**Background**

A machinery rental firm hires sprayers to fruit growers for a few days at a time. It wants a rear-mounted, air-assisted electrostatic orchard sprayer with 36 nozzles. Users change often, hitch it to whatever tractor they own, push it through branches and leave it full in the yard. The firm and its sister depots take 120 a year.

**Goals**

- Carry 379 litres and spray for an hour on one filling, with air at 1 bar.
- On an upright tree wall, cover from 0.3 m to 2.3 m above the ground, carried 200 mm clear.
- The top of each spray line leans 15° either way, its foot 15° outward. Each side shifts sideways, 80 mm from end to end.
- The driver shuts either side from the seat. Nothing sprays or charges without air.

**Constraints**

- ISO 730 hitch, both categories. Category 2: lower pins 28 mm, span 825 mm, top pin 25.4 mm, mast 610 mm. Category 3: 36.5, 965, 31.75 and 685 mm.
- ISO 500 power take-off (PTO): 34.9 mm, six splines, 540 rpm, clockwise from behind, at most 350 N m. Guarding to ISO 4254-1.
- Tractor supply 12 V, at most 105 W.
- At most 1.4 m wide in transport; passes a 3.0 m door when parked; at most 700 kg dry.
- A branch pushing a boom with 200 N leaves no lasting bend and doesn't shift its setting.
- Parked full on level ground, at most 350 kPa under its feet.
- Days of 30 °C, spray chemicals, mud and hosing down.
- A premium machine: downtime costs the firm more than the purchase, but the price is still compared.
- The maker is a farm-implement builder with cutting, forming, machining, welding and coating in house, and suppliers of castings, forgings, plastics, rubber, electronics and drive parts.

# The design

## What the hitch, the branch and the air ask for

I plan for 590 kg dry. With 379 kg of liquid the hitch lifts 969 kg, or 9.5 kN. If the centre of mass lies about 0.6 m behind the lower pins, the top link pulls 9.5 × 0.6 / 0.61 = 9.3 kN. I allow three times these loads for bouncing on tracks; whether beams, lugs and welds carry them is still to be worked out.

A 200 N branch at the boom's tip acts 1.79 m above the arm that carries the boom: 358 N m.

Air sets the power. A blower of 2.8 litres a turn at 3,307 rpm needs 0.154 m³/s × 100 kPa = 15.4 kW before losses.

## Where weight, power and adjustment go

| Choice | Taken | Alternative | Why it loses |
|---|---|---|---|
| Blower drive | PTO | 12 V motor | 15.4 kW is 1,280 A |
| Tank | above the drive bay | behind it | about 0.85 m further back: 3.2 kN m more on a lift moment of 5.7 |
| Spray line | three hinged bars a side | one rigid boom | leaning 2.4 m by 15° moves its far end 0.6 m, and top and foot can't differ |
| Setting | by hand, clamped | eight actuators | the fan takes 90 of the 105 W; settings last a whole orchard |

The frame is a box of 60 mm square tube between a 100 mm hitch beam and the rear posts. Blower, pump and gearbox stand on a 10 mm deck, and the tank on bearers above. Three lugs a side and one stepped pin serve both hitch categories.

## From 540 rpm to air and liquid pressure

The bought gearbox steps up 1:7 to 3,780 rpm. Pulleys of 140 and 160 mm give the blower 3,307 rpm, and 160 to 125 mm gives the pump 4,233 rpm. Blower and pump slide in deck slots to tension their belts.

| Axis | Needs | Has |
|---|---|---|
| PTO | 273 N m for the blower at 1 bar, before losses and pump | 350 N m allowed; gearbox 35 kW, or 619 N m |
| Boom swing | 358 N m, and about 40 kg × 9.8 × 0.5 m = 196 N m from its own weight when leaned 20° | 2 bolts × 18 kN × 0.1 × 2 faces × 105 mm = 756 N m |
| Upper hinge | 200 N × 0.9 m = 180 N m, and about 13 kg × 9.8 × 0.32 m = 41 N m from its own weight when leaned 40° | 26 kN × 0.1 × 2 faces × 45 mm = 234 N m |
| Arm in its socket | 358 N m of twist | two M10 set screws, which must press with 358 / (2 × 0.015) = 12 kN each to keep the arm flat on the wall |
| Fan | its own impeller, bought as a unit | 0.26 N m at 2,400 rpm |
| Spray valves | seat friction, to be measured | 2 N m |

## Hot air and plastic nozzles

With losses I estimate 18 kW into 0.13 kg of air a second: a rise of 18 / (0.13 × 1.005), nearly 140 K. At 30 °C that is about 168 °C, too hot for polyethylene hoods. So the air passes a cooler, and I expect about 75 °C at the booms. The fan draws through finger-safe slots, and a folded shroud sends the hot air out by the rear grille. Only the hose from blower to cooler is silicone.

## A boom that is its own air pipe

Each bar is a 40 × 40 × 4 stainless tube that carries both air and load, which saves a separate spar. The nipples of the nozzle swivels screw into it at 127 mm pitch.

A 40 mm square arm slides 101 mm in a 50 mm socket. The branch twists this arm. At its stop slot 33.5 × 40 mm remain, and 358 N m gives about 36 MPa. Even three times that at the slot's corners stays below the shear yield of about 118 MPa. That is why the arm is solid and the slot blind.

The socket turns on a hub in the 10 mm rear plate, and bolts in arc slots clamp it. A lug stops the swing at 20°. The bottom hinge allows only 5 to 40° outward, which keeps those bars off the air main.

## Charging and metering at each nozzle

Air enters the nozzle on its axis and leaves round the liquid tip, inside a stainless electrode fed with about 1 kV. The body is acetal. An open-backed hood keeps the rear dry, so the charge can't leak away over a wet surface.

A 0.5 mm metering disc at 2 bar passes about 0.196 mm² × 0.65 × 20 m/s = 0.15 l/min. Thirty-six pass 5.5 l/min, so a tank lasts 69 minutes.

## Hoses, leads and interlock

Feed hoses run under the frame and cross behind it near the centre line, where no bar reaches. Along the bars the high-voltage leads run in closed ducts, and they unplug between the bars. An air switch works the relay that feeds fan, valves and charge. The spray valves shut when power goes. Otherwise the control board lets only one of them turn at a time: the second waits 2 s, as a quarter turn takes 1.2 s.

## What each family is made of

| Pieces | Material | Process and what it asks |
|---|---|---|
| Frame tubes, legs | S355 | sawn square, jig-drilled, welded, powder-coated; no tooling at 120 a year |
| Hitch lugs, mast cheeks | S355 plate | laser; bores cut in the profile, edges broken before coating |
| Tank tray | S355 sheet | laser, edges broken before coating, four lips folded |
| Deck, bumper, guards | S235 plate and sheet | laser; flat shapes, edges broken before coating |
| Hitch pins | 42CrMo4 | turned, cross-drilled, zinc |
| Bars, ducts, liquid pipes | stainless 304 | sawn, drilled, passivated |
| Rear plate, hinge cheeks, grille | stainless 304 | laser, edges broken; only the grille is folded |
| Hubs, hose tails, electrodes | stainless 304 | turned |
| Hinge bushes | phosphor bronze | turned |
| Tank | HDPE | rotational moulding; even wall, large radii |
| Hoods | HDPE | injection moulding; 4,320 a year pay for a simple two-plate mould |
| Branch guards | HDPE sheet | routed |
| Nozzle bases, covers | acetal | turned |
| Cooler shroud | aluminium 5052 | laser, edges broken, two flanges folded |

Gearbox, blower, pump, PTO shaft, cooler, fan, air cleaner, valves, swivels, enclosures and hoses are bought.

## Order of assembly and service

1. Break the edges of the laser-cut plates and guards, then weld and coat the frame.
2. Bolt in gearbox, blower and pump, fit the belts, then the air cleaner.
3. Fit grille, rear plate, cooler and side guards, then the liquid units from outside.
4. Fit PTO shaft, front guard and top guards, then tray, tank and bands.
5. Fit hitch pins and legs.
6. Build each bar on the bench, hang it, and connect hoses and leads.

Belts and air cleaner are reached through the left hatch. The liquid units unbolt from outside, into weld nuts.

## Check against the brief

| Target | Verdict |
|---|---|
| 379 litres | met on level ground: about 403 litres to the brim leave 24 for foam. Sprayer tanks keep 5 % spare, here 19 litres, so the tank is 570 mm high; at 550 mm it would hold 388 and leave only 9 |
| One hour a filling | to be tested; 69 min at 2 bar, less at higher pressure |
| Air at 1 bar within 350 N m | to be tested at 1 bar; missed at the 1.25 bar relief setting, where the blower alone needs 341 N m and losses take it over. As 18 kW at 1 bar is 318 N m, the relief valve must open below 350 / 318 = 1.1 bar, less the share of pump, belts and gearbox; 5 % lost in belts and gearbox makes that 1.05, before the pump. Whether the valve then stays shut at 1 bar is to be tested; if not, the blower must turn slower and the nozzles' air gaps shrink to match |
| 0.3 to 2.3 m | met with the booms upright: 0.26 to 2.64 m; with everything leaned out the top nozzle drops to about 2.2 m. Clearance of 200 mm missed with the booms swung out 20°: the lower bars then come within 0.1 m of the ground, so the hitch must carry the machine higher |
| Lean | met: top 20° outward and 15° inward at every width (with both booms slid in, the two tops meet soon after 15°); foot 5 to 40° outward |
| Side shift 80 mm | met: 101 mm |
| Shut-off and air interlock | shut-off met: one valve and one cab switch a side. The air switch, set at 0.28 bar, cuts valves and charge, but a valve takes 1.2 s to shut: whether the air lasts that long is to be tested, and if not, the switch must act at a higher pressure |
| Hitch and PTO sizes | met: lower pins 28 and 36.5 mm, shoulders 2 × 412.5 = 825 and 2 × 482.5 = 965 mm apart; top pins 25.4 and 31.75 mm, masts 610 and 685 mm; PTO 34.9 mm, six splines |
| ISO 4254-1 | fixed hood laps the shaft guard by 75 mm; the rest to be tested |
| 12 V, 105 W | met at 12 V by the ratings: 90 + 6 + 2.4 = 98.4 W while one spray valve turns, and about 3 W for the relay's coil, hour meter and lamps make 101 W. Both valves at once would take 104.4 W and leave these only 0.6 W, so they turn one after the other. A running tractor gives about 14 V, at which the fan takes more: its draw must be measured and, if it is too high, its voltage held at 12 V |
| Width 1.4 m | met: 1.22 m, booms slid in, lower bars at 5° |
| Door 3.0 m | met: 2.69 m at the highest leg setting |
| 700 kg dry | met: 590 kg planned; adding up the assemblies gives an estimate of 615 kg |
| 200 N branch | missed at the upper and bottom guards; the rest to be tested. With three straps the middle guards' lower ends would stand 280 mm free and bend onto the hoods 16 mm behind them, so each has a fourth strap near that end, cut in one with the front hinge cheek, as cheek and gusset leave no room on the bar. Over the 245 mm to the next strap, 200 N bends the 151 × 8 mm guard by about 200 × 245³ / (48 × 900 × 6,443) = 11 mm, and the straps by 2 mm. The upper guards span up to 315 mm and the bottom ones 356 mm: by the same sum they bend 29 and 44 mm, onto their hoods. So each needs one more strap and even spacing, which leaves at most 220 mm between straps and a bend of 10 mm. The arm holds by the sum above, but the straps aren't shown to: 200 N at a middle guard's edge, right over a strap, gives 200 × 218 / 180 = 242 MPa at the bar, above the yield of about 205, unless the duct shares it out. That must be worked out, or the straps made 8 mm thick, for 136 MPa; all guards and the clamps are to be tested with 200 N, as upper hinge and set screws have little to spare |
| 350 kPa under the feet | to be tested; about 300 kPa at the front feet |
| 30 °C days, chemicals, mud, hosing down | missed by the liquid hoses: their EPDM swells in orchard spray oils, so they must get an oil-proof lining; the rest to be tested |
| Price | not costed |

Trade-offs, and what some of them still need:

- The pump runs at 98 % of its rated 4,300 rpm, so the driver must not overspeed the PTO. With users changing often that is no safeguard: the pump needs a larger pulley, say 140 mm for 3,780 rpm, once its pressure there is checked.
- A boom weighs about 40 kg and must be held while its clamp is loose, so each swing needs a screw spindle that holds the boom and sets its angle. This is missed: the spindle's pivots, its length over the 20° and its room beside hoses and guards are still to be worked out.
- The fan needs the 12 V plug in; there is no thermal dump valve for the air. Without the fan, air at 168 °C reaches rubber hoses and plastic nozzles, so a self-acting thermal valve behind the cooler must dump it inside the guards, wide enough that the pressure falls and the blower hardly heats the air any more. This is missed too: the valve's opening temperature, width and outlet have to be worked out and tried.
- Laser-cut edges cut hands, so all laser-cut pieces have theirs broken, the coated ones before coating, one more step for each piece.
- Threads in the acetal valve block and the pipe ends need a pressure test.

To the buyer: the model below doesn't have the spindles, the dump valve, the lower relief setting, the extra straps of the upper and bottom guards, the larger pump pulley and the oil-proof liquid hoses yet. I'll release it only with all six in place, and the setting proven at 1 bar.

design.py (build123d, millimetres) builds the pieces and their assembly, and ends with product, the parts list, where each made piece names the folder of its shop programs. Part 1 of 5:

FILE: design.py
"""Rear-mounted electrostatic orchard sprayer with 36 air-assisted nozzles.

x is to the right, y forward to the tractor, z up. The rear face of the rear plate is y = 0.
The sprayer hangs on the tractor's three-point hitch, lifted for work.
"""

import math
from collections import defaultdict, namedtuple

from build123d import *


X, Y, Z = Vector(1, 0, 0), Vector(0, 1, 0), Vector(0, 0, 1)
CUT = Mode.SUBTRACT
Section = namedtuple("Section", "w h wall r")
Tube = namedtuple("Tube", "section length bores", defaults=[()])
# A drilled hole. With a pitch it is tapped; with a thread length it is blind and ends in the drill's point.
Bore = namedtuple("Bore", "at along d depth pitch thread", defaults=[0, 0])

# Threads: major diameter and pitch. G threads are ISO 228.
M4, M5, M6, M8, M10, M12, M16, M25 = (4, 0.7), (5, 0.8), (6, 1), (8, 1.25), (10, 1.5), (12, 1.75), (16, 1.5), (25, 1.5)
G18, G14, G12, G34, G1 = (9.73, 0.907), (13.16, 1.337), (20.96, 1.814), (26.44, 1.814), (33.25, 2.309)
PITCH = dict([M5, M6, M8, M10, M12])
CLEAR = {4: 4.5, 5: 5.5, 6: 6.6, 8: 9, 10: 11, 12: 13.5}
HEX = {6: (10, 4), 8: (13, 5.3), 10: (16, 6.4), 12: (18, 7.5)}  # across flats, head height
WELD_NUT = {6: (11, 5, 8), 8: (14, 6.5, 10.5)}  # DIN 929: across flats, height, hole for the collar
NUT_H = {6: (5.2, 7), 8: (6.8, 9.2), 10: (8.4, 11.4), 12: (10.8, 14.4)}  # hexagon, with the nylon collar
FLANGE = {6: (14, 1.2), 8: (18, 1.4), 10: (22, 1.6), 12: (26, 2)}  # DIN 6921 flange and its thickness
VENT_D = 6

# Stock sections. The 40 mm bar slides in the sleeve and the corner tube, which are bought with their inner seam removed.
FRAME_TUBE, BEAM_TUBE, POST_TUBE = Section(60, 60, 5, 7.5), Section(100, 100, 8, 12), Section(40, 60, 4, 6)
BAR_TUBE, SLEEVE_TUBE, CORNER_TUBE = Section(40, 40, 4, 5), Section(50, 50, 4, 6), Section(60, 60, 8, 12)
WIRE_TUBE, HEADER_TUBE = Section(60, 20, 2, 3), Section(60, 60, 6, 8)

# Hoses by their bore: outside diameter, and the length that sits on a tail
HOSES = {13: (20, 20), 19: (26, 24), 32: (42, 36), 50: (60, 36), 60: (70, 30)}

# Heights count from the ground, over which the hitch carries the feet by this much. The assembly is set down on its feet.
LIFT = 200

# Frame
RAIL_X, LOW_Z, TOP_Z, REAR_Y, FRONT_Y, MID_Y = 350, 380, 785, 60, 950, 490
HALF, BEAM_HALF = FRAME_TUBE.w / 2, BEAM_TUBE.w / 2
SIDE_X, FRAME_TOP, POST_FOOT = RAIL_X + HALF, TOP_Z + HALF, 280
HITCH_Z, TOP_BEAM_Z, HITCH_BEAM_L = 400, FRAME_TOP - BEAM_HALF, 1130
DECK_T, DECK_W, DECK_L = 10, 740, 790
DECK_Z, DECK_Y = LOW_Z + HALF + DECK_T, (REAR_Y + HALF + FRONT_Y - BEAM_HALF) / 2
BEARER_YS, BEARER_L, TRAY_Z, TRAY_T = (280, 790), 1180, FRAME_TOP + FRAME_TUBE.h, 4
TRAY_LIP, SIDE_LIP, SIDE_LIP_L, TRAY_PLAY = 40, 80, 430, 2  # the side lips reach above the tank's round bilge
BUMPER_T, BUMPER_HALF, BUMPER_ZS, ARCH, ARCH_RIM = 8, 390, (270, 415), ((165, 270), (85, 352)), 22
BUMPER_EAR = (325, 455)  # its top edge steps up before each post
GUIDE, GUIDE_ROD, GUIDE_R, FEED_HOSE_X, FEED_HOSE_Z = (56, 36), 8, 14, 12, 330  # the loop behind the arch, and the hoses in it

# Guards and hatches
GUARD_T, GUARD_BOLT_ZS, FRONT_BOLT_ZS, GUARD_GAP = 3, (500, 670), (490, 680), 6
GUARD_X, FRONT_FACE = SIDE_X + GUARD_T, FRONT_Y + HALF + GUARD_T
Hatch = namedtuple("Hatch", "centre opening lap bolts")
BELT_HATCH = Hatch((522, 573), (656, 236), (30, 15), [(y, z) for y in (-343, 343) for z in (-90, 90)])  # opens on belts and air cleaner
OIL_HATCH = Hatch((420, 670), (110, 110), (15, 30), [(0, -70), (0, 70)])  # opens on the blower's oil plug and the relief valve
TOP_GUARDS = {"Rear": (REAR_Y + HALF, BEARER_YS[0] - HALF), "Front": (BEARER_YS[1] + HALF, FRONT_Y - BEAM_HALF)}
TOP_BOLT_YS = {name: (start + 18, end - 18) for name, (start, end) in TOP_GUARDS.items()}
SIGHT_D, GROMMET_D, TUBE_GROMMET_D, TUBE_D = 30, 30, 20, 8
RIGHT_GROMMET, LEFT_GROMMET, TUBE_GROMMET_Y, HARNESS_AT = (620, 720), (650, 730), 880, (270, 640)
PTO_HOOD, PTO_HOOD_T, PTO_HOOD_HOLE, PTO_OPENING = (340, 216, 122), 3, 180, (250, 180)  # laps the shaft's guard by 75, ISO 4254-1
PTO_HOOD_BOLTS = [(x, z) for x in (-145, 145) for z in (-30, 30)]
LOUVRE, LOUVRE_PITCH = (110, 8), (125, 14)  # too narrow for a finger; together they let the fan draw through 0.11 m2
INLET_D, INTAKE_AT, INTAKE_L, INTAKE_WALL = 60, (-255, 650), 96, 2  # the blower draws outside air through the front guard

# Three-point hitch, ISO 730 categories 2 and 3
PIN_Y, LUG_T, LUG_XS, MAST_X = 1075, 15, (405, 475, 545), 33.5
CAT2_PIN, CAT3_PIN, TOP_PIN, CAT3_TOP, PIN_PLAY = 28, 36.5, 25.4, 31.75, 0.6
MAST_2, MAST_3, LINCH_HOLE, LINCH_GAP, PIN_END = 610, 685, 12, 8.5, 18  # the cross hole, and its middle from the lug and from the pin's end
LINCH_PIN, LINCH_HEAD, LINCH_RING = (11, 45), (15, 11), (51, 4)  # DIN 11023, for shafts up to 32

# Parking legs
LEG_X, LEG_Y, LEG_ZS, SLEEVE_ZS, LEG_PIN_Z, LEG_DROP = 584.5, 690, (206, 960), (335, 525), 470, 180
LEG_SETTINGS, LEG_PIN_HOLE, LEG_STOP_D, LEG_CAP = (-LEG_DROP, -LEG_DROP / 2, 0), 12.2, 8, (70, 3)
FOOT, FOOT_SHIFT, REAR_FOOT, REAR_FOOT_SHIFT, FOOT_T = (80, 140), (-15, 0), (90, 90), (0, 16), 6  # 300 kPa with a full tank
REAR_LEG_L, REAR_PIN_Z, REAR_STOP_Z = 420, 320, 300
REAR_SETTINGS = (*[drop + LEG_ZS[0] - POST_FOOT for drop in LEG_SETTINGS[:2]], 0)

# Tank
TANK_W, TANK_L, TANK_H, TANK_WALL, TANK_Y = 1080, 730, 570, 7, 515
TANK_SHOULDER, TANK_BILGE, TANK_EDGE = 190, 60, 60
TANK_Z = TRAY_Z + TRAY_T
PANEL_W, PANEL_ZS, PANEL_DEPTH, STEP_EDGES = 490, (75, 486), 16, (20, 12)
NECK_X, NECK_D, NECK_H, MOUTH_D, RING_PCD, LID_THREAD = 70, 350, 16, 289, 314, (270, 8)
BAND_W, BAND_T, BAND_END, STUD_ZS, STUD_THREAD = 40, 3, 70, (-90, 120), 50  # from the tank's underside
STUD_X = TANK_W / 2 + BAND_T + M8[0] / 2
PORT_X, RETURN_Y, PORT_D, SUMP_D, SUMP_H, VENT_AT = 430, 705, 27, 110, 45, (300, 230)

# Rear plate and boom swing
PLATE_W, PLATE_ZS, PLATE_T, PLATE_HOLE, PLATE_FLANGE = 600, (745, 1085), 10, (70, 968), (570, 80, 4)
MOUNT_X, MOUNT_ZS, CORNER_X = 52, (TOP_Z, 1036), 255
MOUNT_D, MOUNT_WALL, MOUNT_END = 24, 5.5, REAR_Y + HALF + 3  # sleeves that take the bolts' force through the hollow sections
SWING_X, SWING_Z, SWING_R, SWING_SLOT, SWING_RANGE = 160, 905, 105, 90, 20
DOUBLER_D, DOUBLER_T = 270, 3
DISC_D, DISC_T, HUB_D, HUB_COLLAR, HUB_PCD = 244, 10, 84, 96, 60
STOP_BLOCK, LUG_REACH = (40, 40, REAR_Y - HALF - PLATE_T), 110  # a lug on the disc lands on a block of the frame
SOCKET_XS, SOCKET_Y, SET_SCREW_XS, STOP_X, GREASE_X = (8, 330), -32, (125, 175), 290, 250
SCREW_PAD, PAD_X = (100, 36, 8), sum(SET_SCREW_XS) / 2
TIE_X, TIE_W, TIE_T = 220, 9, 1.8  # a black tie round the right socket
SLIDE_IN, SLIDE_OUT, STOP_SLOT_W = 46, 55, 9.4
ARM_SLOT_DEPTH = 6.5  # clears the stop screw's tip wherever the arm lies in its play
ARM_BLOCK_T, ARM_BLOCK_ZS, ARM_BLOCK_RIM = 12, (-26, 118), (8, 14)

# Grille
GRILLE_T, GRILLE_Y, GRILLE_ZS, GRILLE_FLANGE = 2, 20, (450, 750), 90
MESH_PITCH, MESH_STRAND, MESH_HALF, MESH_ZS = (45, 29), 4.5, 275, (510, 735)
WINDOW, WINDOW_RIM, WINDOW_FRAME_T, AIR_OUT = (80, 64), 28, 3, (-125, 553)
SILL, SILL_L = Section(50, 25, 3, 0), 580
SHROUD_T, SHROUD_PLAY, SHROUD_ZS = 2, 0.5, (DECK_Z + 1, FRAME_TOP - 2)  # leads the cooler's hot air to the grille
CORE, CORE_OPENING, CORE_CORNER = (350, 344, 56), (344, 336), 60

# Spray bars. A bar's origin is on its manifold's axis at the lowest swivel; x is outward, z runs up the bar.
BAR_X, BAR_Y, BAR_HALF = 414, -90, BAR_TUBE.w / 2
NOZZLE_PITCH, VALVE_PITCH, AIM, AIM_RANGE = 127, 105, 8, 20
SWIVEL_X, SWIVEL_OFFSET, SWIVEL_NECK, NIPPLE_L, NIPPLE_END = 45, 20, 45.5, 63.5, 9
PIPE_X, PIPE_D, PIPE_WALL, PIPE_THREAD_L, SPIGOT_HOLE = -103, 25, 3, 16, 7
SADDLE, SADDLE_WALL, SADDLE_GAP, SADDLE_SCREW_X, SADDLE_EARS = (50, 22), 4, 2, 20, (11, 5)  # a check valve's clamp round the pipe
STRAP_W, STRAP_T, STRAP_END, STRAP_BOLT_XS = 30, 6, 195, (105, 180)
CLAMP_T, CLAMP_BOLT, CLAMP_BACK = 15, 23, 19
WIREWAY_X, LEAD_RISE, LEAD_HOLE, LEAD_D, BUS_X, BUS_HOLE = 53, 30, 5, 2.4, 15, 7.5
SPLICE_HOLE = 25  # in the wireway's front, opposite each lead
SHIELD_T, SHIELD_X = 8, 87
CAP_T, STUB_D, STUB_L, STUB_STEP, STUB_WALL = 4, 32, 45, 5, 4
UPPER_Z, BOTTOM_Z, UPPER_TILT, BOTTOM_TILT = 1800, 760, -19, 16.5
TILTS = {"Upper": (-20, 20), "Bottom": (5, 40)}  # outward from the middle bar's line; the ends of the hinges' slots
HINGE_T, HINGE_W, HINGE_L, HINGE_R, BUSH_D, TONGUE, TONGUE_PLAY = STRAP_T, 64, 120, 45, 18, (-62, 40), 0.5
MIDDLE_Z, UPPER_FIRST, BOTTOM_FIRST = 915, 83, -511
HANDLE, HANDLE_X, HANDLE_Z = (165, 32, 3), 25, 471
LOW_STRAP = BOTTOM_Z - MIDDLE_Z + HINGE_L - STRAP_W // 2  # the middle guard's lowest strap, cut in one with the front hinge cheek
Bar = namedtuple("Bar", "nozzles tube stubs straps brackets valve pipe wireway shield")
BARS = {
    "Middle": Bar(7, (-66, 796), (15, 255, 715), (LOW_STRAP, 225, 495, 745), (137, 452, 662), 85, (45, 755), (-45, 820), (-70, 810, 238)),
    "Upper": Bar(7, (TONGUE[1] - UPPER_FIRST, 786), (55,), (62, 388, 733), (137, 347, 557), 85, (45, 755), (-45, 820), (-40, 810, 203)),
    "Bottom": Bar(4, (-34, -BOTTOM_FIRST - TONGUE[1]), (305,), (2, 388), (72, 282), 20, (-20, 375), (-45, 435), (-45, 455, 198)),
}

# Nozzle, along z from the back of its base
NOZZLE_THREAD, HOOD_Z, HOOD_WALL, HOOD_D, HOOD_RIM_Z = (28, 1.5), 32, 2.5, 60, 4
FACE_Z, TIP_Z, ELECTRODE_Z, ELECTRODE_TOP, COVER_SHOULDER, COVER_TIP = 44, 52, 46, 48, 46, 63
CONTACT_TAIL, LEAD_PLUG_L = 8, 16
COVER_FLOOR, SEAL_SEAT = ELECTRODE_TOP + 0.2, ELECTRODE_TOP + 1.55  # the inner O-ring presses the electrode down
COVER_Z = HOOD_Z + HOOD_WALL
GROOVE_D, GROOVE_W, BARB_ANGLE, BARB_AT, AIR_R, LEAD_R = 25.4, 2.8, 30, (16, 7), 4.3, 10
# The cover's mouth leads the outer O-ring in, ISO 3601-2; the ring seals on the straight bore beyond it
SEAL_BORE, LEAD_IN_L, LEAD_IN_ANGLE, LEAD_IN_ROUND = 28.6, 1.5, 20, 0.3
GROOVE_Z = COVER_Z + 1
THREAD_Z = GROOVE_Z + GROOVE_W
BASE_OUTLINE = [(12, 0), (12.5, 0.5), (12.5, 5), (19.5, 9), (19.5, HOOD_Z), (14, HOOD_Z), (14, FACE_Z - 1), (13, FACE_Z),
                (6.25, FACE_Z), (6.25, FACE_Z + 1), (2.4, FACE_Z + 1), (1.4, FACE_Z + 3), (1.4, TIP_Z)]
COVER_OUTLINE = [(17.5, COVER_Z), (17.5, COVER_SHOULDER), (5, COVER_TIP)]
COVER_BORE = [(SEAL_BORE / 2 + LEAD_IN_L * math.tan(math.radians(LEAD_IN_ANGLE)), COVER_Z), (SEAL_BORE / 2, COVER_Z + LEAD_IN_L),
              (SEAL_BORE / 2, THREAD_Z), (14, THREAD_Z), (14, FACE_Z + 1), (13.2, FACE_Z + 1), (13.2, COVER_FLOOR),
              (6.5, COVER_FLOOR), (6.5, SEAL_SEAT), (4.1, SEAL_SEAT), (4.1, 55.4), (2.5, 55.4), (2.5, 59), (3.5, COVER_TIP)]
ELECTRODE_OUTLINE = [(11.5, ELECTRODE_Z), (11.5, ELECTRODE_TOP), (4, ELECTRODE_TOP), (4, 54.7), (3.7, 55)]
ELECTRODE_BORE = [(4.8, ELECTRODE_Z), (2.3, ELECTRODE_Z + 2.5), (2.3, 55)]
INSULATOR = (16.6, 12.6, ELECTRODE_Z - FACE_Z)
BARB_WAY = Vector(-math.sin(math.radians(BARB_ANGLE)), 0, math.cos(math.radians(BARB_ANGLE)))
BARB_SEAT = Vector(BARB_AT[0], 0, BARB_AT[1])
AIR_PORT = Bore((0, 0, 0), Z, G14[0], 13, G14[1], 10)
BASE_BORES = [Bore(BARB_SEAT, BARB_WAY, M5[0], 8, M5[1], 6), Bore(BARB_SEAT, BARB_WAY, 2.5, 32), Bore((0, 0, TIP_Z), -Z, 1.6, 18),
              *[Bore((x, y, FACE_Z + 1), -Z, 3, 32.5) for x, y in ((0, AIR_R), (0, -AIR_R), (-AIR_R, 0))],
              *[Bore((-LEAD_R, 0, z), way, 2.5, FACE_Z / 2 + 1) for z, way in ((FACE_Z, -Z), (0, Z))]]

# Drive train
# The PTO turns clockwise seen from behind, ISO 500, and the gearbox reverses it. The belt drives the blower's lower rotor, so the lobes
# carry the air from the cleaner on the left to the header on the right, and the pump's impeller rises toward its outlet on the right.
PTO, GEAR_MODULE, PINION_TEETH, GEAR_RATIO = Vector(0, 815, 590), 2.5, 13, 7
GEAR_CENTRES = GEAR_MODULE * PINION_TEETH * (1 + GEAR_RATIO) / 2
BLOWER, ROTOR_CENTRES, ROTOR_YS = Vector(170, 634, 538), 102, (-220, -70)
PUMP, GEAR_OUT = Vector(-145, 624, 515), PTO - X * GEAR_CENTRES
SPLINE, LOCK_GROOVE = (34.9, 28.1, 8.6), (29.4, 6.8, 38)  # ISO 500 type 1: outside, root, tooth width; diameter, radius, from the end
SHAFT_D, KEY_W, KEY_H, KEY_L, KEY_SEAT, KEYWAY = 25, 8, 7, 22, 4, 15.8
GROOVE_TOP, GROOVE_DEPTH, GROOVE_ANGLE, RIB_PITCH = 8.9, 9, 38, 10.3  # 3V grooves, ISO 5290
Belt = namedtuple("Belt", "y ribs pulley_w")
MAIN_BELT, PUMP_BELT = Belt(708, 3, 38), Belt(655, 1, 26)  # the belts go on through the 21 mm between their pulleys
Pulley = namedtuple("Pulley", "d belt")
PULLEYS = {"Gearbox": Pulley(140, MAIN_BELT), "Blower": Pulley(160, MAIN_BELT), "Pump drive": Pulley(160, PUMP_BELT),
           "Pump": Pulley(125, PUMP_BELT)}
GEARBOX_FEET = [(x, y) for x in (-200, 150) for y in (-50, 50)]
BLOWER_FEET = [(x, y) for x in (-100, 100) for y in (-60, -230)]
PUMP_FEET = [(x, y) for x in (-55, 55) for y in (-15, -60)]
COOLER, COOLER_HALF, COOLER_FEET = Vector(80, 160, 610), 30, [(x, 0) for x in (-205, 205)]
CLEANER, CLEANER_FEET = Vector(-205, 304, DECK_Z), [(x, y) for x in (-45, 45) for y in (-60, 60)]
INDICATOR = Vector(-120, 115, 169)  # of the air cleaner
FAN_BOLTS = [(x, z) for x in (-150, 150) for z in (-150, 150)]
BELT_SLACK, BELT_TAKE_UP = 30, 15  # how far blower and pump slide in to fit a belt, and out to tension it
BLOWER_FOOT_X, JACK_LUG, JACK_H, JACK_L = 120, (40, 30, 10), 11, 70
JACK = Vector(BLOWER.X - BLOWER_FOOT_X, BLOWER.Y + BLOWER_FEET[0][1], DECK_Z + JACK_H)  # where the jack screw pushes the blower
OIL_GLASS, OIL_PLUG = Vector(78, -269, -28), Vector(86, -269, 125)
PORT = BLOWER + Vector(105, sum(ROTOR_YS) / 2, ROTOR_CENTRES / 2)  # the blower's outlet face
PORT_BOLTS, PORT_FLANGE, PORT_BORE = [(y, z) for y in (-35, 35) for z in (-44, 44)], (100, 116, 8), 42
HEADER_L, HEADER_CAP_T, HEADER_HOSE, RELIEF_AT = 150, 6, 50, 75
PORT_RING, PORT_GROOVE = (50, 3), (4, 2.3)  # O-ring: bore, cord; its groove: width, depth
BOSS = (42, 30.9, 22)  # welded socket for the relief valve: outside, core, length
HEADER = PORT + Vector(PORT_FLANGE[2] + HEADER_TUBE.w / 2, -HEADER_L / 2, 0)

# Liquid controls on the right guard
# Each hose between two of them has a bend and over 200 of free length, so that it goes on last and takes up the tank's play.
FEED_Z, SUCTION_Y, WALL_HOLE, WALL_T = 650, 275, 54, 10  # a back tail passes its hole with hose and clip
WALL_BOLTS = [(s * 45, 28) for s in (-1, 1)]
TANK_VALVE, STRAINER, FILTER = Vector(PORT_X, SUCTION_Y, 715), Vector(PORT_X, SUCTION_Y, 530), Vector(PORT_X, 825, 500)
DRAIN_TAIL, DRAIN_TAB_W, DRAIN_STANDOFF = Vector(0, 52, -60), 40, 26
DRAIN = Vector(GUARD_X + DRAIN_STANDOFF, SUCTION_Y + DRAIN_TAIL.Y, 325)  # where the capped end of the drain hose is clipped
BLOCK, BLOCK_AT, BLOCK_BORE_Z = (46, 230, 72), Vector(GUARD_X, 410, 440), 48
BLOCK_BOLT_YS, BLOCK_BOLT_Z = (20, 210), 14
SPRAY_VALVE_YS, REGULATOR_Y = (50, 180), 115  # each valve's motor swings clear of the other as it is screwed in

# Boxes
BOX, BOX_WALL, BOX_R, BOX_DRAFT, BOX_EAR_X, BOX_EAR_W = (210, 140, 66), 3, 14, 1, 119, 30
LID, LID_T, LID_SCREW = (218, 148, 6), 4, (103, 68)
GASKET_T, LIP_H, LIP_W = 3, 2, 1.5  # the lid seats on a lip, which sets the gasket's squeeze
BOARD_Z, BOARD_T, GLAND_Z = 12, 1.6, 38
SUPPLY_BOARD, SUPPLY_BOARD_YS, CONTROL_BOARD = (170, 44), (-14, 34), (150, 70)
BOARD_HOLE, BOARD_INSET, CONTROL_BOARD_Y = 3.2, 5, 10
SUPPLY_GLANDS, HARNESS_X, INLET_X = (-60, 20, 60, -30), 10, -72
SUPPLY_IN_X, SUPPLY_OUT_X, TERMINAL_Y = -78, 74, 28.5
CONTROL_TERMINALS = {"inlet": -59, "fan": -44, "right valve": -24, "left valve": -4, "air switch": 22, "supplies": 50}
CONTROL_PLUGS = {"master switch": (-28, 3), "left switch": (-10, 3), "right switch": (10, 3), "charge switch": (40, 3),
                 "right lamp": (20, 26),
                 "left lamp": (52, 26), "hour meter": (-20, 26), "fuse": (CONTROL_TERMINALS["inlet"], TERMINAL_Y)}
SWITCH_XS, SWITCH_Y, LAMP_XS, LAMP_Y, METER_X, METER, FUSE_X = (-60, -20, 20, 60), -22, (20, 60), 28, -22, (37, 24), -68
CONTROL_AT = (280, 2250, 1200)  # on the tractor, at the driver's right hand
SUPPLY_AT, GAUGE_X, GAUGE_PITCH = (480, TOP_Z), -220, 90
GAUGE_PANEL, GAUGE_Z = (190, 110, 3), 25


def wall_hole(section, z, way, d, pitch=0, across=0):
    """A hole through the wall of a tube that faces way."""
    half = section.w / 2 if abs(way.X) else section.h / 2
    return Bore(way * half + Z.cross(way) * across + Z * z, -way, d, section.wall + 1, pitch)


def cross_hole(section, z, d, way=Y):
    """A hole through both walls of a tube."""
    width = section.w if abs(way.X) else section.h
    return Bore(way * width / 2 + Z * z, -way, d, width + 1)


def manifold_tube(bar, hand):
    """hand is 1 for the right boom and -1 for the left; the rear face is the tube's -y."""
    start, end = bar.tube
    ports = [wall_hole(BAR_TUBE, k * NOZZLE_PITCH - start, X * hand, *G14) for k in range(bar.nozzles)]
    return Tube(BAR_TUBE, end - start, ports + [wall_hole(BAR_TUBE, z - start, -Y, STUB_D - STUB_STEP) for z in bar.stubs])


def wireway_tube(bar):
    start, end = bar.wireway
    return Tube(WIRE_TUBE, end - start, [wall_hole(WIRE_TUBE, k * NOZZLE_PITCH + LEAD_RISE - start, way, d)
                                         for way, d in ((-Y, LEAD_HOLE), (Y, SPLICE_HOLE)) for k in range(bar.nozzles)])


def pipe_bores(bar):
    start, end = bar.pipe
    ends = [Bore((0, 0, z), way, G12[0], PIPE_THREAD_L + 5, G12[1], PIPE_THREAD_L) for z, way in ((0, Z), (end - start, -Z))]
    return ends + [Bore((0, -PIPE_D / 2, bar.valve + k * VALVE_PITCH - start), Y, SPIGOT_HOLE, 6) for k in range(bar.nozzles)]


def vent(section, z=40):
    return wall_hole(section, z, -Y, VENT_D)


CROSS_L, RAIL_L = 2 * (RAIL_X - HALF), FRONT_Y - BEAM_HALF - REAR_Y - HALF
FRONT_POST_Z, ARM_X = HITCH_Z + BEAM_HALF, SOCKET_XS[0] + SLIDE_IN + 2
ARM_L = BAR_X + BAR_HALF - ARM_X
LEG_STOP_Z = SLEEVE_ZS[1] + LEG_DROP + LEG_STOP_D / 2
GAUGE_BOLT_XS = (GAUGE_X - 70, GAUGE_X + 70)
SUPPLY_EARS = [(SUPPLY_AT[0] + s * BOX_EAR_X, SUPPLY_AT[1]) for s in (-1, 1)]
TUBES = {
    "Side rail": Tube(FRAME_TUBE, RAIL_L, [vent(FRAME_TUBE)]),
    "Top rail": Tube(FRAME_TUBE, RAIL_L,
                     [*[wall_hole(FRAME_TUBE, y - REAR_Y - HALF, Y, *M6) for ys in TOP_BOLT_YS.values() for y in ys],
                      *[wall_hole(FRAME_TUBE, y - REAR_Y - HALF, w, *M6) for y, _ in SUPPLY_EARS for w in (X, -X)]]),
    "Cross tube": Tube(FRAME_TUBE, CROSS_L, [vent(FRAME_TUBE)]),
    "Top cross tube": Tube(FRAME_TUBE, CROSS_L, [cross_hole(FRAME_TUBE, CROSS_L / 2 + s * MOUNT_X, MOUNT_D + 0.2) for s in (-1, 1)]),
    "Rear post": Tube(CORNER_TUBE, FRAME_TOP - POST_FOOT,
                      [*[wall_hole(CORNER_TUBE, z - POST_FOOT, w, *M6) for z in GUARD_BOLT_ZS for w in (X, -X)],
                       cross_hole(CORNER_TUBE, REAR_PIN_Z - POST_FOOT, LEG_PIN_HOLE, X),
                       wall_hole(CORNER_TUBE, REAR_STOP_Z - POST_FOOT, Y, *M8)]),
    "Front post": Tube(CORNER_TUBE, TOP_BEAM_Z - BEAM_HALF - FRONT_POST_Z,
                       [wall_hole(CORNER_TUBE, z - FRONT_POST_Z, w, *M6)
                        for zs, w in ((GUARD_BOLT_ZS, X), (GUARD_BOLT_ZS, -X), (FRONT_BOLT_ZS, Y)) for z in zs]),
    "Hitch beam": Tube(BEAM_TUBE, HITCH_BEAM_L),
    "Top beam": Tube(BEAM_TUBE, 2 * SIDE_X, [wall_hole(BEAM_TUBE, SIDE_X + x, Y, *M6) for x in GAUGE_BOLT_XS]),
    "Tank bearer": Tube(FRAME_TUBE, BEARER_L, [cross_hole(FRAME_TUBE, BEARER_L / 2 + s * STUD_X, CLEAR[8]) for s in (-1, 1)]),
    "Tray rail": Tube(FRAME_TUBE, BEARER_YS[1] - BEARER_YS[0] - FRAME_TUBE.w, [wall_hole(FRAME_TUBE, 40, X, VENT_D)]),
    "Boom post": Tube(POST_TUBE, 255, [cross_hole(POST_TUBE, MOUNT_ZS[1] - FRAME_TOP, MOUNT_D + 0.2)]),
    "Outrigger": Tube(POST_TUBE, LEG_X - SLEEVE_TUBE.w / 2 - SIDE_X, [vent(POST_TUBE)]),
    "Leg sleeve": Tube(SLEEVE_TUBE, SLEEVE_ZS[1] - SLEEVE_ZS[0], [cross_hole(SLEEVE_TUBE, LEG_PIN_Z - SLEEVE_ZS[0], LEG_PIN_HOLE)]),
    "Parking leg": Tube(BAR_TUBE, LEG_ZS[1] - LEG_ZS[0],
                        [*[cross_hole(BAR_TUBE, LEG_PIN_Z - LEG_ZS[0] - s, LEG_PIN_HOLE) for s in LEG_SETTINGS],
                         cross_hole(BAR_TUBE, LEG_STOP_Z - LEG_ZS[0], LEG_STOP_D)]),
    "Rear leg": Tube(BAR_TUBE, REAR_LEG_L, [cross_hole(BAR_TUBE, REAR_PIN_Z - POST_FOOT - s, LEG_PIN_HOLE) for s in REAR_SETTINGS]),
    "Socket": Tube(SLEEVE_TUBE, SOCKET_XS[1] - SOCKET_XS[0],
                   [*[wall_hole(SLEEVE_TUBE, x - SOCKET_XS[0], X, CLEAR[10]) for x in SET_SCREW_XS],
                    wall_hole(SLEEVE_TUBE, STOP_X - SOCKET_XS[0], X, WELD_NUT[8][2]),
                    *[wall_hole(SLEEVE_TUBE, GREASE_X - SOCKET_XS[0], w, *M6) for w in (Y, -Y)]]),
    "Air header": Tube(HEADER_TUBE, HEADER_L,
                       [wall_hole(HEADER_TUBE, HEADER_L / 2, Y, PORT_BORE), wall_hole(HEADER_TUBE, RELIEF_AT, -X, 28)]),
    "Long wireway": wireway_tube(BARS["Middle"]),
    "Short wireway": wireway_tube(BARS["Bottom"]),
    **{f"{name} manifold {side}": manifold_tube(bar, hand) for name, bar in BARS.items() for side, hand in (("right", 1), ("left", -1))},
}
STOP_SLOTS = {"Slide arm": (STOP_X - SLIDE_OUT - ARM_X + 0.5, STOP_X + SLIDE_IN - ARM_X - 0.5, ARM_SLOT_DEPTH),
              "Rear leg": (REAR_STOP_Z - POST_FOOT, REAR_STOP_Z - POST_FOOT - REAR_SETTINGS[0] - 0.5, BAR_TUBE.wall)}


def polar(r, degrees):
    return r * math.cos(math.radians(degrees)), r * math.sin(math.radians(degrees))


def face_bores(points, t, thread):
    """Tapped holes through a plate that lies about z = 0."""
    return [Bore((x, y, t / 2), -Z, thread[0], t + 1, thread[1]) for x, y in points]


HUB_BOLTS = [polar(HUB_PCD / 2, 30 + 60 * k) for k in range(6)]
SWING_BOLTS = [polar(SWING_R, 90 + SWING_SLOT / 2 + turn) for turn in (0, 180)]
HUB_L = PLATE_T - SOCKET_Y - SLEEVE_TUBE.w / 2
COLLAR_L = HUB_L - PLATE_T - DOUBLER_T - 0.3
HUB_OUTLINE = [(HUB_COLLAR / 2, 0), (HUB_COLLAR / 2, COLLAR_L), (HUB_D / 2, COLLAR_L), (HUB_D / 2, HUB_L - 0.8), (HUB_D / 2 - 0.8, HUB_L)]
LOWER_PIN_L = LUG_XS[2] - LUG_XS[0] + LUG_T + LINCH_GAP + PIN_END
LOWER_PIN_STEP, TOP_PIN_L = LUG_XS[2] - LUG_XS[1] + LUG_T, 2 * MAST_X + LUG_T + LINCH_GAP + PIN_END
LOWER_PIN_OUTLINE = [(23, -12), (25, -10), (25, 0), (CAT3_PIN / 2, 0), (CAT3_PIN / 2, LOWER_PIN_STEP - 1),
                     (CAT3_PIN / 2 - 1, LOWER_PIN_STEP),
                     (CAT2_PIN / 2, LOWER_PIN_STEP), (CAT2_PIN / 2, LOWER_PIN_L - 4), (CAT2_PIN / 2 - 2, LOWER_PIN_L)]
TOP_PIN_OUTLINE, LARGE_PIN_OUTLINE = (
    [(head - 2, -12), (head, -10), (head, 0), (d / 2, 0), (d / 2, TOP_PIN_L - 4), (d / 2 - 2, TOP_PIN_L)]
    for d, head in ((TOP_PIN, 17.5), (CAT3_TOP, 21)))
RING_SCREWS = [polar(RING_PCD / 2, 30 * k) for k in range(12)]
TANK_PORTS = {"Outlet bulkhead": Vector(0, 0, -SUMP_H), "Agitator jet": Vector(PORT_X, RETURN_Y - TANK_Y, 0)}
BLOCK_BORE_X = BLOCK[0] / 2
BORES = {
    "Swing disc": face_bores(SWING_BOLTS, DISC_T, M10),
    "Stop block": face_bores([(0, 0)], STOP_BLOCK[2], M10),
    "Screw pad": face_bores([(x - PAD_X, 0) for x in SET_SCREW_XS], SCREW_PAD[2], M10),
    "Jack lug": face_bores([(0, 0)], JACK_LUG[2], M10),
    "Swing hub": [Bore((x, y, HUB_L), -Z, M10[0], HUB_L + 1, M10[1]) for x, y in HUB_BOLTS],
    "Pipe bracket": face_bores([(PIPE_X - CLAMP_BOLT, 0)], STRAP_T, M6),
    "Pipe clamp": [Bore((-CLAMP_BOLT, -CLAMP_BACK, 0), Y, CLEAR[6], CLAMP_BACK + BAR_HALF + 1)],
    "Hinge tongue": [Bore((0, -BAR_HALF, z), Y, M12[0], 2 * BAR_HALF + 1, M12[1]) for z in (0, -HINGE_R)],
    "Hinge plate": [Bore((0, 0, HINGE_T / 2), -Z, BUSH_D, HINGE_T + 1)],
    "Lower hitch pin": [Bore((CAT2_PIN / 2, 0, LOWER_PIN_L - PIN_END), -X, LINCH_HOLE, CAT2_PIN + 1)],
    "Top hitch pin": [Bore((TOP_PIN / 2, 0, TOP_PIN_L - PIN_END), -X, LINCH_HOLE, TOP_PIN + 1)],
    "Large top hitch pin": [Bore((CAT3_TOP / 2, 0, TOP_PIN_L - PIN_END), -X, LINCH_HOLE, CAT3_TOP + 1)],
    "Valve block": [Bore((BLOCK_BORE_X, 0, BLOCK_BORE_Z), Y, G12[0], SPRAY_VALVE_YS[1] + 12, G12[1], 16),
                    *[Bore((BLOCK[0], y, BLOCK_BORE_Z), -X, G12[0], BLOCK_BORE_X, G12[1], 14) for y in SPRAY_VALVE_YS],
                    Bore((BLOCK_BORE_X, REGULATOR_Y, BLOCK[2]), -Z, G12[0], BLOCK[2] - BLOCK_BORE_Z, G12[1], 14),
                    Bore((BLOCK_BORE_X, BLOCK[1], BLOCK_BORE_Z), -Y, G18[0], 42, G18[1], 11),
                    *[Bore((BLOCK[0], y, BLOCK_BOLT_Z), -X, CLEAR[8], BLOCK[0] + 1) for y in BLOCK_BOLT_YS]],
    "Tank": [*[Bore(port, Z, PORT_D, TANK_WALL + 3) for port in TANK_PORTS.values()],
             Bore((*VENT_AT, TANK_H), -Z, G18[0], TANK_WALL + 1, G18[1]),
             *[Bore((NECK_X + x, y, TANK_H + NECK_H), -Z, 2.7, TANK_WALL + 3) for x, y in RING_SCREWS]],
}


GLAND_WAY = Vector(0, *polar(1, 180 + BOX_DRAFT))


def gland_seat(x):
    return Vector(x, (BOX[2] - GLAND_Z) * math.tan(math.radians(BOX_DRAFT)) - BOX[1] / 2, GLAND_Z)


def gland_bores(xs, thread=M16):
    return [Bore(gland_seat(x), -GLAND_WAY, thread[0] + 0.4, BOX_WALL + 6) for x in xs]


def board_holes(size, y=0):
    return [(a * (size[0] / 2 - BOARD_INSET), y + b * (size[1] / 2 - BOARD_INSET)) for a in (-1, 1) for b in (-1, 1)]


LID_SCREWS = [(a * LID_SCREW[0], b * LID_SCREW[1]) for a in (-1, 1) for b in (-1, 1)]
SUPPLY_POSTS = [p for y in SUPPLY_BOARD_YS for p in board_holes(SUPPLY_BOARD, y)]
CONTROL_HOLES = board_holes(CONTROL_BOARD) + [(10, s * (CONTROL_BOARD[1] / 2 - BOARD_INSET)) for s in (-1, 1)]
CONTROL_POSTS = [(x, y + CONTROL_BOARD_Y) for x, y in CONTROL_HOLES]


# ---------------------------------------------------------------- features, used inside a BuildPart

def rod(d, a, b, mode=Mode.ADD, d_end=None):
    """A cylinder, or with d_end a cone, from point a to point b."""
    a, b = Vector(a), Vector(b)
    foot = (Align.CENTER, Align.CENTER, Align.MIN)
    with Locations(Plane(a, z_dir=b - a)):
        if d_end is None:
            Cylinder(d / 2, (b - a).length, align=foot, mode=mode)
        else:
            Cone(d / 2, d_end / 2, (b - a).length, align=foot, mode=mode)


def hexagon(across_flats, a, b, mode=Mode.ADD):
    a, b = Vector(a), Vector(b)
    with BuildSketch(Plane(a, z_dir=b - a)) as flats:
        RegularPolygon(across_flats / 2, 6, major_radius=False)
    extrude(flats.sketch, (b - a).length, mode=mode)


def block(xs, ys, zs, mode=Mode.ADD):
    with Locations((xs[0], ys[0], zs[0])):
        Box(xs[1] - xs[0], ys[1] - ys[0], zs[1] - zs[0], align=(Align.MIN,) * 3, mode=mode)


def spun(outline, bore=None, mode=Mode.ADD):
    """Revolves the outline (r, z) about z, round a bore profile or solid to the axis."""
    inner = bore or [(0, outline[0][1]), (0, outline[-1][1])]
    with BuildSketch(Plane.XZ) as half:
        Polygon(*outline, *inner[::-1], align=None)
    revolve(half.sketch, Axis.Z, mode=mode)


def tap_drill(d, pitch):
    return round(d - pitch, 1)


def drill(bores):
    for bore in bores:
        start, way = Vector(bore.at), Vector(bore.along)
        rod(bore.d, start - way, start + way * (bore.thread or bore.depth), CUT)
        if bore.thread:
            core, floor = tap_drill(bore.d, bore.pitch), start + way * bore.depth
            rod(core, start, floor, CUT)
            rod(core, floor, floor + way * 0.3 * core, CUT, 0)


def hose_tail(d, a, b):
    """A barbed tail for a hose of bore d, from a to its tip b."""
    a, b = Vector(a), Vector(b)
    rod(d, a, b)
    rod(d + 1, b + (a - b).normalized() * 0.3 * d, b, d_end=d)


def across(y):
    """An upright sketch plane at y, with x to the right and z up; it extrudes toward the rear."""
    return Plane((0, y, 0), x_dir=X, z_dir=-Y)


def sawn(tube):
    """A length of hollow section along z, with its holes."""
    w, h, wall, r = tube.section
    with BuildPart() as piece:
        with BuildSketch():
            RectangleRounded(w, h, r)
            RectangleRounded(w - 2 * wall, h - 2 * wall, r - wall, mode=CUT)
        extrude(amount=tube.length)
        drill(tube.bores)
    return piece.part


def slotted(blank, slot):
    """A sawn tube or bar with a slot in its +x face, in which a stop screw runs."""
    start, end, depth = slot
    with BuildPart() as piece:
        add(blank)
        with BuildSketch(Plane.YZ.offset(BAR_HALF)), Locations((0, (start + end) / 2)):
            SlotCenterToCenter(end - start, STOP_SLOT_W, rotation=90)
        extrude(amount=-depth, mode=CUT)
    return piece.part


def plate(outline, t, bores=()):
    """A flat piece about z = 0."""
    with BuildPart() as piece:
        extrude(outline.sketch, t / 2, both=True)
        drill(bores)
    return piece.part


def turned(outline, bore=None, bores=()):
    with BuildPart() as piece:
        spun(outline, bore)
        drill(bores)
    return piece.part


def sleeve_profiles(outside, inside, length, edge=0.4):
    r = outside / 2
    return [(r - edge, 0), (r, edge), (r, length - edge), (r - edge, length)], [(inside / 2, 0), (inside / 2, length)]


def holes(points, d):
    with Locations(*points):
        Circle(d / 2, mode=CUT)


def arc_slot(centre, r, middle, span, width):
    start, end = (Vector(centre) + Vector(*polar(r, middle + s * span / 2)) for s in (-1, 1))
    SlotArc(Edge.make_three_point_arc(start, Vector(centre) + Vector(*polar(r, middle)), end), width, mode=CUT)


# ---------------------------------------------------------------- frame

def make_side_rail():
    return sawn(TUBES["Side rail"])


def make_top_rail():
    return sawn(TUBES["Top rail"])


def make_cross_tube():
    return sawn(TUBES["Cross tube"])


def make_top_cross_tube():
    return sawn(TUBES["Top cross tube"])


def make_rear_post():
    return sawn(TUBES["Rear post"])


def make_front_post():
    return sawn(TUBES["Front post"])


def make_hitch_beam():
    return sawn(TUBES["Hitch beam"])


def make_top_beam():
    return sawn(TUBES["Top beam"])


def make_tank_bearer():
    return sawn(TUBES["Tank bearer"])


def make_tray_rail():
    return sawn(TUBES["Tray rail"])


def make_boom_post():
    return sawn(TUBES["Boom post"])


def make_outrigger():
    return sawn(TUBES["Outrigger"])


def make_leg_sleeve():
    return sawn(TUBES["Leg sleeve"])


def make_parking_leg():
    return sawn(TUBES["Parking leg"])


def make_rear_leg():
    return slotted(sawn(TUBES["Rear leg"]), STOP_SLOTS["Rear leg"])


def make_socket():
    return sawn(TUBES["Socket"])


def make_air_header():
    return sawn(TUBES["Air header"])


def make_long_wireway():
    return sawn(TUBES["Long wireway"])


def make_short_wireway():
    return sawn(TUBES["Short wireway"])


def make_middle_manifold_right():
    return sawn(TUBES["Middle manifold right"])


def make_middle_manifold_left():
    return sawn(TUBES["Middle manifold left"])


def make_upper_manifold_right():
    return sawn(TUBES["Upper manifold right"])


def make_upper_manifold_left():
    return sawn(TUBES["Upper manifold left"])


def make_bottom_manifold_right():
    return sawn(TUBES["Bottom manifold right"])


def make_bottom_manifold_left():
    return sawn(TUBES["Bottom manifold left"])


def make_deck():
    """Carries the drive train. The slots under blower and pump tension the belts."""
    on_deck = lambda centre, feet: [(centre.X + x, centre.Y + y - DECK_Y) for x, y in feet]
    with BuildSketch() as outline:
        RectangleRounded(DECK_W, DECK_L, 15)
        holes(on_deck(PTO, GEARBOX_FEET), CLEAR[12])
        holes(on_deck(COOLER, COOLER_FEET) + on_deck(CLEANER, CLEANER_FEET), CLEAR[10])
        for centre, feet, d, outward in ((BLOWER, BLOWER_FEET, CLEAR[12], X), (PUMP, PUMP_FEET, CLEAR[10], -X)):
            with Locations(*on_deck(centre + outward * (BELT_TAKE_UP - BELT_SLACK) / 2, feet)):
                SlotCenterToCenter(BELT_SLACK + BELT_TAKE_UP, d, mode=CUT)
        with Locations(*[(0, y - DECK_Y) for y in (280, 690)]):  # drains
            SlotOverall(80, 10, mode=CUT)
    return plate(outline, DECK_T)


def make_jack_lug():
    """Stands on the deck; the origin is on the axis of the screw that tensions the blower belt"""
    w, h, t = JACK_LUG
    with BuildSketch() as outline:
        with Locations((0, h / 2 - JACK_H)):
            Rectangle(w, h)
        fillet(outline.vertices().group_by(Axis.Y)[-1], 10)
    return plate(outline, t, BORES["Jack lug"])


def make_bumper():
    """The arched rear skirt."""
    (low, high), (ear_x, ear_z) = BUMPER_ZS, BUMPER_EAR
    right = [ARCH[1], ARCH[0], (BUMPER_HALF - 20, low), (BUMPER_HALF, low + 20), (BUMPER_HALF, ear_z), BUMPER_EAR, (ear_x, high)]
    with BuildSketch() as outline:
        Polygon(*[(s * x, z - LOW_Z) for s, side in ((1, right), (-1, right[::-1])) for x, z in side], align=None)
        fillet(outline.vertices(), 8)
    return plate(outline, BUMPER_T)


def make_arch_rim():
    """Stiffens the edge of the bumper's arch."""
    (foot_x, foot_z), (crown_x, crown_z) = ARCH
    slope = math.atan2(crown_z - foot_z, foot_x - crown_x)
    right = [ARCH[1], ARCH[0], (foot_x + ARCH_RIM / math.sin(slope), foot_z), (crown_x + ARCH_RIM * math.tan(slope / 2), crown_z + ARCH_RIM)]
    with BuildSketch() as outline:
        Polygon(*[(s * x, z - LOW_Z) for s, side in ((1, right), (-1, right[::-1])) for x, z in side], align=None)
        fillet(outline.vertices(), 4)
    return plate(outline, BUMPER_T)


def make_hose_guide():
    """Keeps both feed hoses on the centre line, clear of the bottom bars. Its ends, at z = 0, are welded under the cross tube"""
    x, depth = GUIDE[0] / 2, GUIDE[1]
    with BuildPart() as guide:
        with BuildLine(Plane.XZ) as path:
            FilletPolyline((-x, 0), (-x, -depth), (x, -depth), (x, 0), radius=GUIDE_R)
        with BuildSketch(Pos(-x, 0, 0)):
            Circle(GUIDE_ROD / 2)
        sweep(path=path.wire())
    return guide.part


def make_stop_block():
    """Takes a corner screw of the rear plate, and the lug of the swing disc"""
    with BuildSketch() as outline:
        Rectangle(*STOP_BLOCK[:2])
    return plate(outline, STOP_BLOCK[2], BORES["Stop block"])


def hitch_lug(pin):
    """Wraps three faces of the hitch beam, whose axis is the origin."""
    reach = PIN_Y - FRONT_Y
    with BuildSketch() as outline:
        Polygon((-30, -75), (60, -75), (reach + 42, -34), (reach + 42, 34), (60, 75), (-30, 75), align=None)
        fillet(outline.vertices().group_by(Axis.X)[-1], 30)
        Rectangle(BEAM_TUBE.w, BEAM_TUBE.h + 0.4, mode=CUT)
        holes([(reach, 0)], pin + PIN_PLAY)
    return plate(outline, LUG_T)


def make_inner_lug():
    return hitch_lug(CAT2_PIN)


def make_outer_lug():
    return hitch_lug(CAT3_PIN)


def make_mast_cheek():
    """Stands on the top and the front of the top beam, whose axis is the origin."""
    reach, low, high = PIN_Y - FRONT_Y, HITCH_Z + MAST_2 - TOP_BEAM_Z, HITCH_Z + MAST_3 - TOP_BEAM_Z
    with BuildSketch() as outline:
        Polygon((-38, BEAM_HALF), (BEAM_HALF, BEAM_HALF), (BEAM_HALF, -38), (85, -38), (reach + 42, low - 40), (reach + 42, high + 42),
                (reach - 45, high + 42), (-38, BEAM_HALF + 35), align=None)
        fillet(outline.vertices().group_by(Axis.Y)[-1], 30)
        holes([(reach, low)], TOP_PIN + PIN_PLAY)
        holes([(reach, high)], CAT3_TOP + PIN_PLAY)
    return plate(outline, LUG_T)


def make_lower_hitch_pin():
    return turned(LOWER_PIN_OUTLINE, bores=BORES["Lower hitch pin"])


def make_top_hitch_pin():
    return turned(TOP_PIN_OUTLINE, bores=BORES["Top hitch pin"])

def make_large_top_hitch_pin():
    return turned(LARGE_PIN_OUTLINE, bores=BORES["Large top hitch pin"])


def leg_foot(size, shift):
    with BuildSketch() as outline:
        with Locations(shift):
            RectangleRounded(*size, 8)
        holes([(0, 0)], 12)  # drain
    return plate(outline, FOOT_T)


def make_leg_foot():
    return leg_foot(FOOT, FOOT_SHIFT)


def make_rear_foot():
    return leg_foot(REAR_FOOT, REAR_FOOT_SHIFT)


def hatch_bolts(hatch):
    return [(hatch.centre[0] + y, hatch.centre[1] + z) for y, z in hatch.bolts]


SIDE_BOLTS = [(y, z) for y in (REAR_Y, FRONT_Y) for z in GUARD_BOLT_ZS]


def side_guard(hatch, grommet):
    """Drawn in the product's y and z."""
    rear, front, low, high = REAR_Y - 22, FRONT_Y + 22, DECK_Z + 4, FRAME_TOP - 8
    step = FRONT_Y - BEAM_HALF - 12
    with BuildSketch() as outline:
        Polygon((rear, low), (step, low), (step, 482), (front, 482), (front, 700), (step, 700), (step, high), (rear, high), align=None)
        fillet(outline.vertices(), 6)
        holes(SIDE_BOLTS + SUPPLY_EARS, CLEAR[6])
        holes([grommet], GROMMET_D)
        holes(hatch_bolts(hatch), WELD_NUT[6][2])
        with Locations(hatch.centre):
            RectangleRounded(*hatch.opening, 15, mode=CUT)
    return outline.sketch


def louvres(centre, columns, rows, beside=None):
    """Inlet slots for the cooling air; those that would run into a sight hole at beside are left out."""
    spots = [place.position + Vector(centre) for place in GridLocations(*LOUVRE_PITCH, columns, rows)]
    free = lambda p: abs(p.X - beside[0]) > LOUVRE_PITCH[0] / 2 or abs(p.Y - beside[1]) > SIGHT_D / 2 + LOUVRE[1]
    with Locations(*[p for p in spots if not beside or free(p)]):
        SlotOverall(*LOUVRE, mode=CUT)


UNIT_BOLTS = [(unit.Y + y, unit.Z + z) for unit in (TANK_VALVE, STRAINER, FILTER) for y, z in WALL_BOLTS]
BLOCK_BOLTS = [(BLOCK_AT.Y + y, BLOCK_AT.Z + BLOCK_BOLT_Z) for y in BLOCK_BOLT_YS]


def make_right_guard():
    """All that it carries is bolted from outside, into weld nuts. A tab below the rail takes the drain's clip."""
    blank = side_guard(OIL_HATCH, RIGHT_GROMMET)
    with BuildSketch() as outline:
        add(blank)
        with Locations((DRAIN.Y, (DRAIN.Z + BLOCK_AT.Z + DRAIN_TAB_W) / 2)):
            SlotCenterToCenter(BLOCK_AT.Z + DRAIN_TAB_W - DRAIN.Z, DRAIN_TAB_W, rotation=90)
        holes(BLOCK_BOLTS, WELD_NUT[8][2])
        holes([*UNIT_BOLTS, (DRAIN.Y, DRAIN.Z)], WELD_NUT[6][2])
        holes([(unit.Y, unit.Z) for unit in (TANK_VALVE, STRAINER, FILTER)], WALL_HOLE)
        holes([(BLOWER.Y + OIL_GLASS.Y, BLOWER.Z + OIL_GLASS.Z)], SIGHT_D)
        louvres((155, 600), 1, 20)
        louvres((790, 665), 1, 12)
    return plate(outline, GUARD_T)


def make_left_guard():
    blank = side_guard(BELT_HATCH, LEFT_GROMMET)
    with BuildSketch() as outline:
        add(blank)
    return plate(outline, GUARD_T)


def hatch_cover(hatch):
    with BuildSketch() as outline:
        with Locations(hatch.centre):
            RectangleRounded(*[size + 2 * lap for size, lap in zip(hatch.opening, hatch.lap)], 10)
        holes(hatch_bolts(hatch), CLEAR[6])
    return outline.sketch


def make_belt_hatch():
    blank, sight = hatch_cover(BELT_HATCH), (CLEANER.Y + INDICATOR.Y, CLEANER.Z + INDICATOR.Z)
    with BuildSketch() as outline:
        add(blank)
        louvres(BELT_HATCH.centre, 5, 16, sight)
        holes([sight], SIGHT_D)
    return plate(outline, GUARD_T)


def make_oil_hatch():
    blank = hatch_cover(OIL_HATCH)
    with BuildSketch() as outline:
        add(blank)
    return plate(outline, GUARD_T)


def make_front_guard():
    """Drawn in the product's x and z. With the hood drawn forward, a spanner reaches the PTO shaft's bolt through the opening."""
    low, high = FRONT_POST_Z + GUARD_GAP, TOP_BEAM_Z - BEAM_HALF - GUARD_GAP
    with BuildSketch() as outline:
        with Locations((0, (low + high) / 2)):
            RectangleRounded(2 * SIDE_X - 10, high - low, 6)
        with Locations((PTO.X, PTO.Z)):
            SlotOverall(*PTO_OPENING, mode=CUT)
            holes(PTO_HOOD_BOLTS, WELD_NUT[6][2])
        holes([(s * RAIL_X, z) for s in (-1, 1) for z in FRONT_BOLT_ZS], CLEAR[6])
        holes([HARNESS_AT], M25[0] + 0.4)
        holes([INTAKE_AT], INLET_D + 0.4)
        for side in (-1, 1):
            louvres((side * 250, 535), 1, 10)
    return plate(outline, GUARD_T)


def make_intake_stub():
    """Passes through the front guard, with the intake hose on one end and the rain cap on the other"""
    with BuildPart() as stub:
        with BuildSketch():
            Circle(INLET_D / 2)
            Circle(INLET_D / 2 - INTAKE_WALL, mode=CUT)
        extrude(amount=INTAKE_L / 2, both=True)
    return stub.part


GAUGE_XS = [GAUGE_X + s * GAUGE_PITCH / 2 for s in (-1, 1)]
TUBE_GROMMETS = [(x, TUBE_GROMMET_Y) for x in (GAUGE_XS[0], VENT_AT[0])]


def top_guard(name, grommets=()):
    """Closes the drive bay between the tank's bearer and the end of the frame. Drawn in the product's x and y."""
    start, end = TOP_GUARDS[name]
    with BuildSketch() as outline:
        with Locations((0, (start + end) / 2)):
            RectangleRounded(2 * SIDE_X - 10, end - start - 4, 6)
        holes([(s * RAIL_X, y) for s in (-1, 1) for y in TOP_BOLT_YS[name]], CLEAR[6])
        for point in grommets:
            holes([point], TUBE_GROMMET_D)
    return plate(outline, GUARD_T)


def make_rear_top_guard():
    return top_guard("Rear")


def make_front_top_guard():
    return top_guard("Front", TUBE_GROMMETS)


def channel(width, depth, t):
    """The section of a sheet whose two edges are folded up, with an inside radius of t."""
    with BuildSketch() as section:
        with Locations((0, depth)):
            RectangleRounded(width, 2 * depth, 2 * t)
            RectangleRounded(width - 2 * t, 2 * depth - 2 * t, t, mode=CUT)
        split(bisect_by=Plane.XZ.offset(-depth), keep=Keep.TOP)
    return section.sketch


def grille_openings():
    """The diamond mesh and the window for the air outlet, in the product's x and z."""
    wide, high = MESH_PITCH
    shrink = 1 - MESH_STRAND * math.hypot(wide, high) / (wide * high)
    with BuildSketch() as field:
        with Locations((0, sum(MESH_ZS) / 2)):
            Rectangle(2 * MESH_HALF, MESH_ZS[1] - MESH_ZS[0])
        with Locations(AIR_OUT):
            Rectangle(WINDOW[0] + 2 * WINDOW_RIM, WINDOW[1] + 2 * WINDOW_RIM, mode=CUT)
    centres = [(i * wide / 2, MESH_ZS[0] + j * high / 2) for i in range(-12, 13) for j in range(16) if (i + j) % 2 == 0]
    with BuildSketch() as mesh:
        with Locations(*centres):
            Polygon((wide * shrink / 2, 0), (0, high * shrink / 2), (-wide * shrink / 2, 0), (0, -high * shrink / 2), align=None)
        add(field.sketch, mode=Mode.INTERSECT)
    with BuildSketch() as openings:
        add([face for face in mesh.faces() if face.area > 90])
        with Locations(AIR_OUT):
            RectangleRounded(*WINDOW, 4)
    return openings.sketch


GRILLE_W = CROSS_L


def make_grille():
    """Its rear face is y = 0. The mesh is cut into the sheet instead of being welded into a rim"""
    section, openings = channel(GRILLE_W, GRILLE_FLANGE, GRILLE_T), grille_openings()
    with BuildPart() as grille:
        extrude(Plane.XY.offset(GRILLE_ZS[0]) * section, GRILLE_ZS[1] - GRILLE_ZS[0], dir=Z)
        extrude(across(GRILLE_T) * openings, GRILLE_T, dir=-Y, mode=CUT)
        for z in GUARD_BOLT_ZS:
            rod(CLEAR[6], (-GRILLE_W, REAR_Y - GRILLE_Y, z), (GRILLE_W, REAR_Y - GRILLE_Y, z), CUT)
    return grille.part


SHROUD_W, SHROUD_DEPTH = GRILLE_W - 2 * (GRILLE_T + SHROUD_PLAY), COOLER.Y - COOLER_HALF - REAR_Y - HALF - 1


def shroud_openings():
    """For the cooler's core, its outlet and four bolts, in the product's x and z."""
    with BuildSketch() as openings:
        with Locations((COOLER.X, COOLER.Z)):
            Rectangle(*CORE_OPENING)
        chamfer(openings.vertices(), CORE_CORNER)
        fillet(openings.vertices(), 10)
        with Locations(AIR_OUT):
            Circle(STUB_D / 2 + 2)
        with Locations((COOLER.X, COOLER.Z)), Locations(*FAN_BOLTS):
            Circle(CLEAR[6] / 2)
    return openings.sketch


def make_cooler_shroud():
    """Closes the bay from deck to top guard, and its flanges lap the grille's. The face that lies on the cooler is y = 0"""
    section, openings = channel(SHROUD_W, SHROUD_DEPTH, SHROUD_T), shroud_openings()
    with BuildPart() as shroud:
        extrude(Plane((0, 0, SHROUD_ZS[0]), x_dir=-X, z_dir=Z) * section, SHROUD_ZS[1] - SHROUD_ZS[0], dir=Z)
        extrude(across(0) * openings, SHROUD_T, dir=-Y, mode=CUT)
    return shroud.part


def make_grille_sill():
    """A channel along z, open to +y."""
    w, h, wall, _ = SILL
    with BuildPart() as sill:
        with BuildSketch():
            Rectangle(w, h, align=(Align.CENTER, Align.MIN))
            with Locations((0, wall)):
                Rectangle(w - 2 * wall, h, align=(Align.CENTER, Align.MIN), mode=CUT)
        extrude(amount=SILL_L / 2, both=True)
    return sill.part


def make_window_frame():
    """Stands on the sill; its origin is the middle of the window."""
    low, high = GRILLE_ZS[0] + SILL.w + 1 - AIR_OUT[1], WINDOW[1] / 2 + WINDOW_RIM - 3
    with BuildSketch() as outline:
        with Locations((0, (low + high) / 2)):
            RectangleRounded(WINDOW[0] + 2 * WINDOW_RIM - 6, high - low, 4)
        RectangleRounded(*WINDOW, 4, mode=CUT)
    return plate(outline, WINDOW_FRAME_T)


def make_gauge_panel():
    w, h, t = GAUGE_PANEL
    with BuildSketch() as outline:
        with Locations((0, h / 2 - 15)):
            RectangleRounded(w, h + 30, 10)
        holes([(x - GAUGE_X, -10) for x in GAUGE_BOLT_XS], CLEAR[6])
        holes([(x - GAUGE_X, h - GAUGE_Z - 10) for x in GAUGE_XS], 13.5)
    return plate(outline, t)


# ---------------------------------------------------------------- tank

TRAY_W, TRAY_L, TRAY_PORTS = TANK_W - 10, TANK_L + 2 * (TRAY_T + TRAY_PLAY), (230, 80)
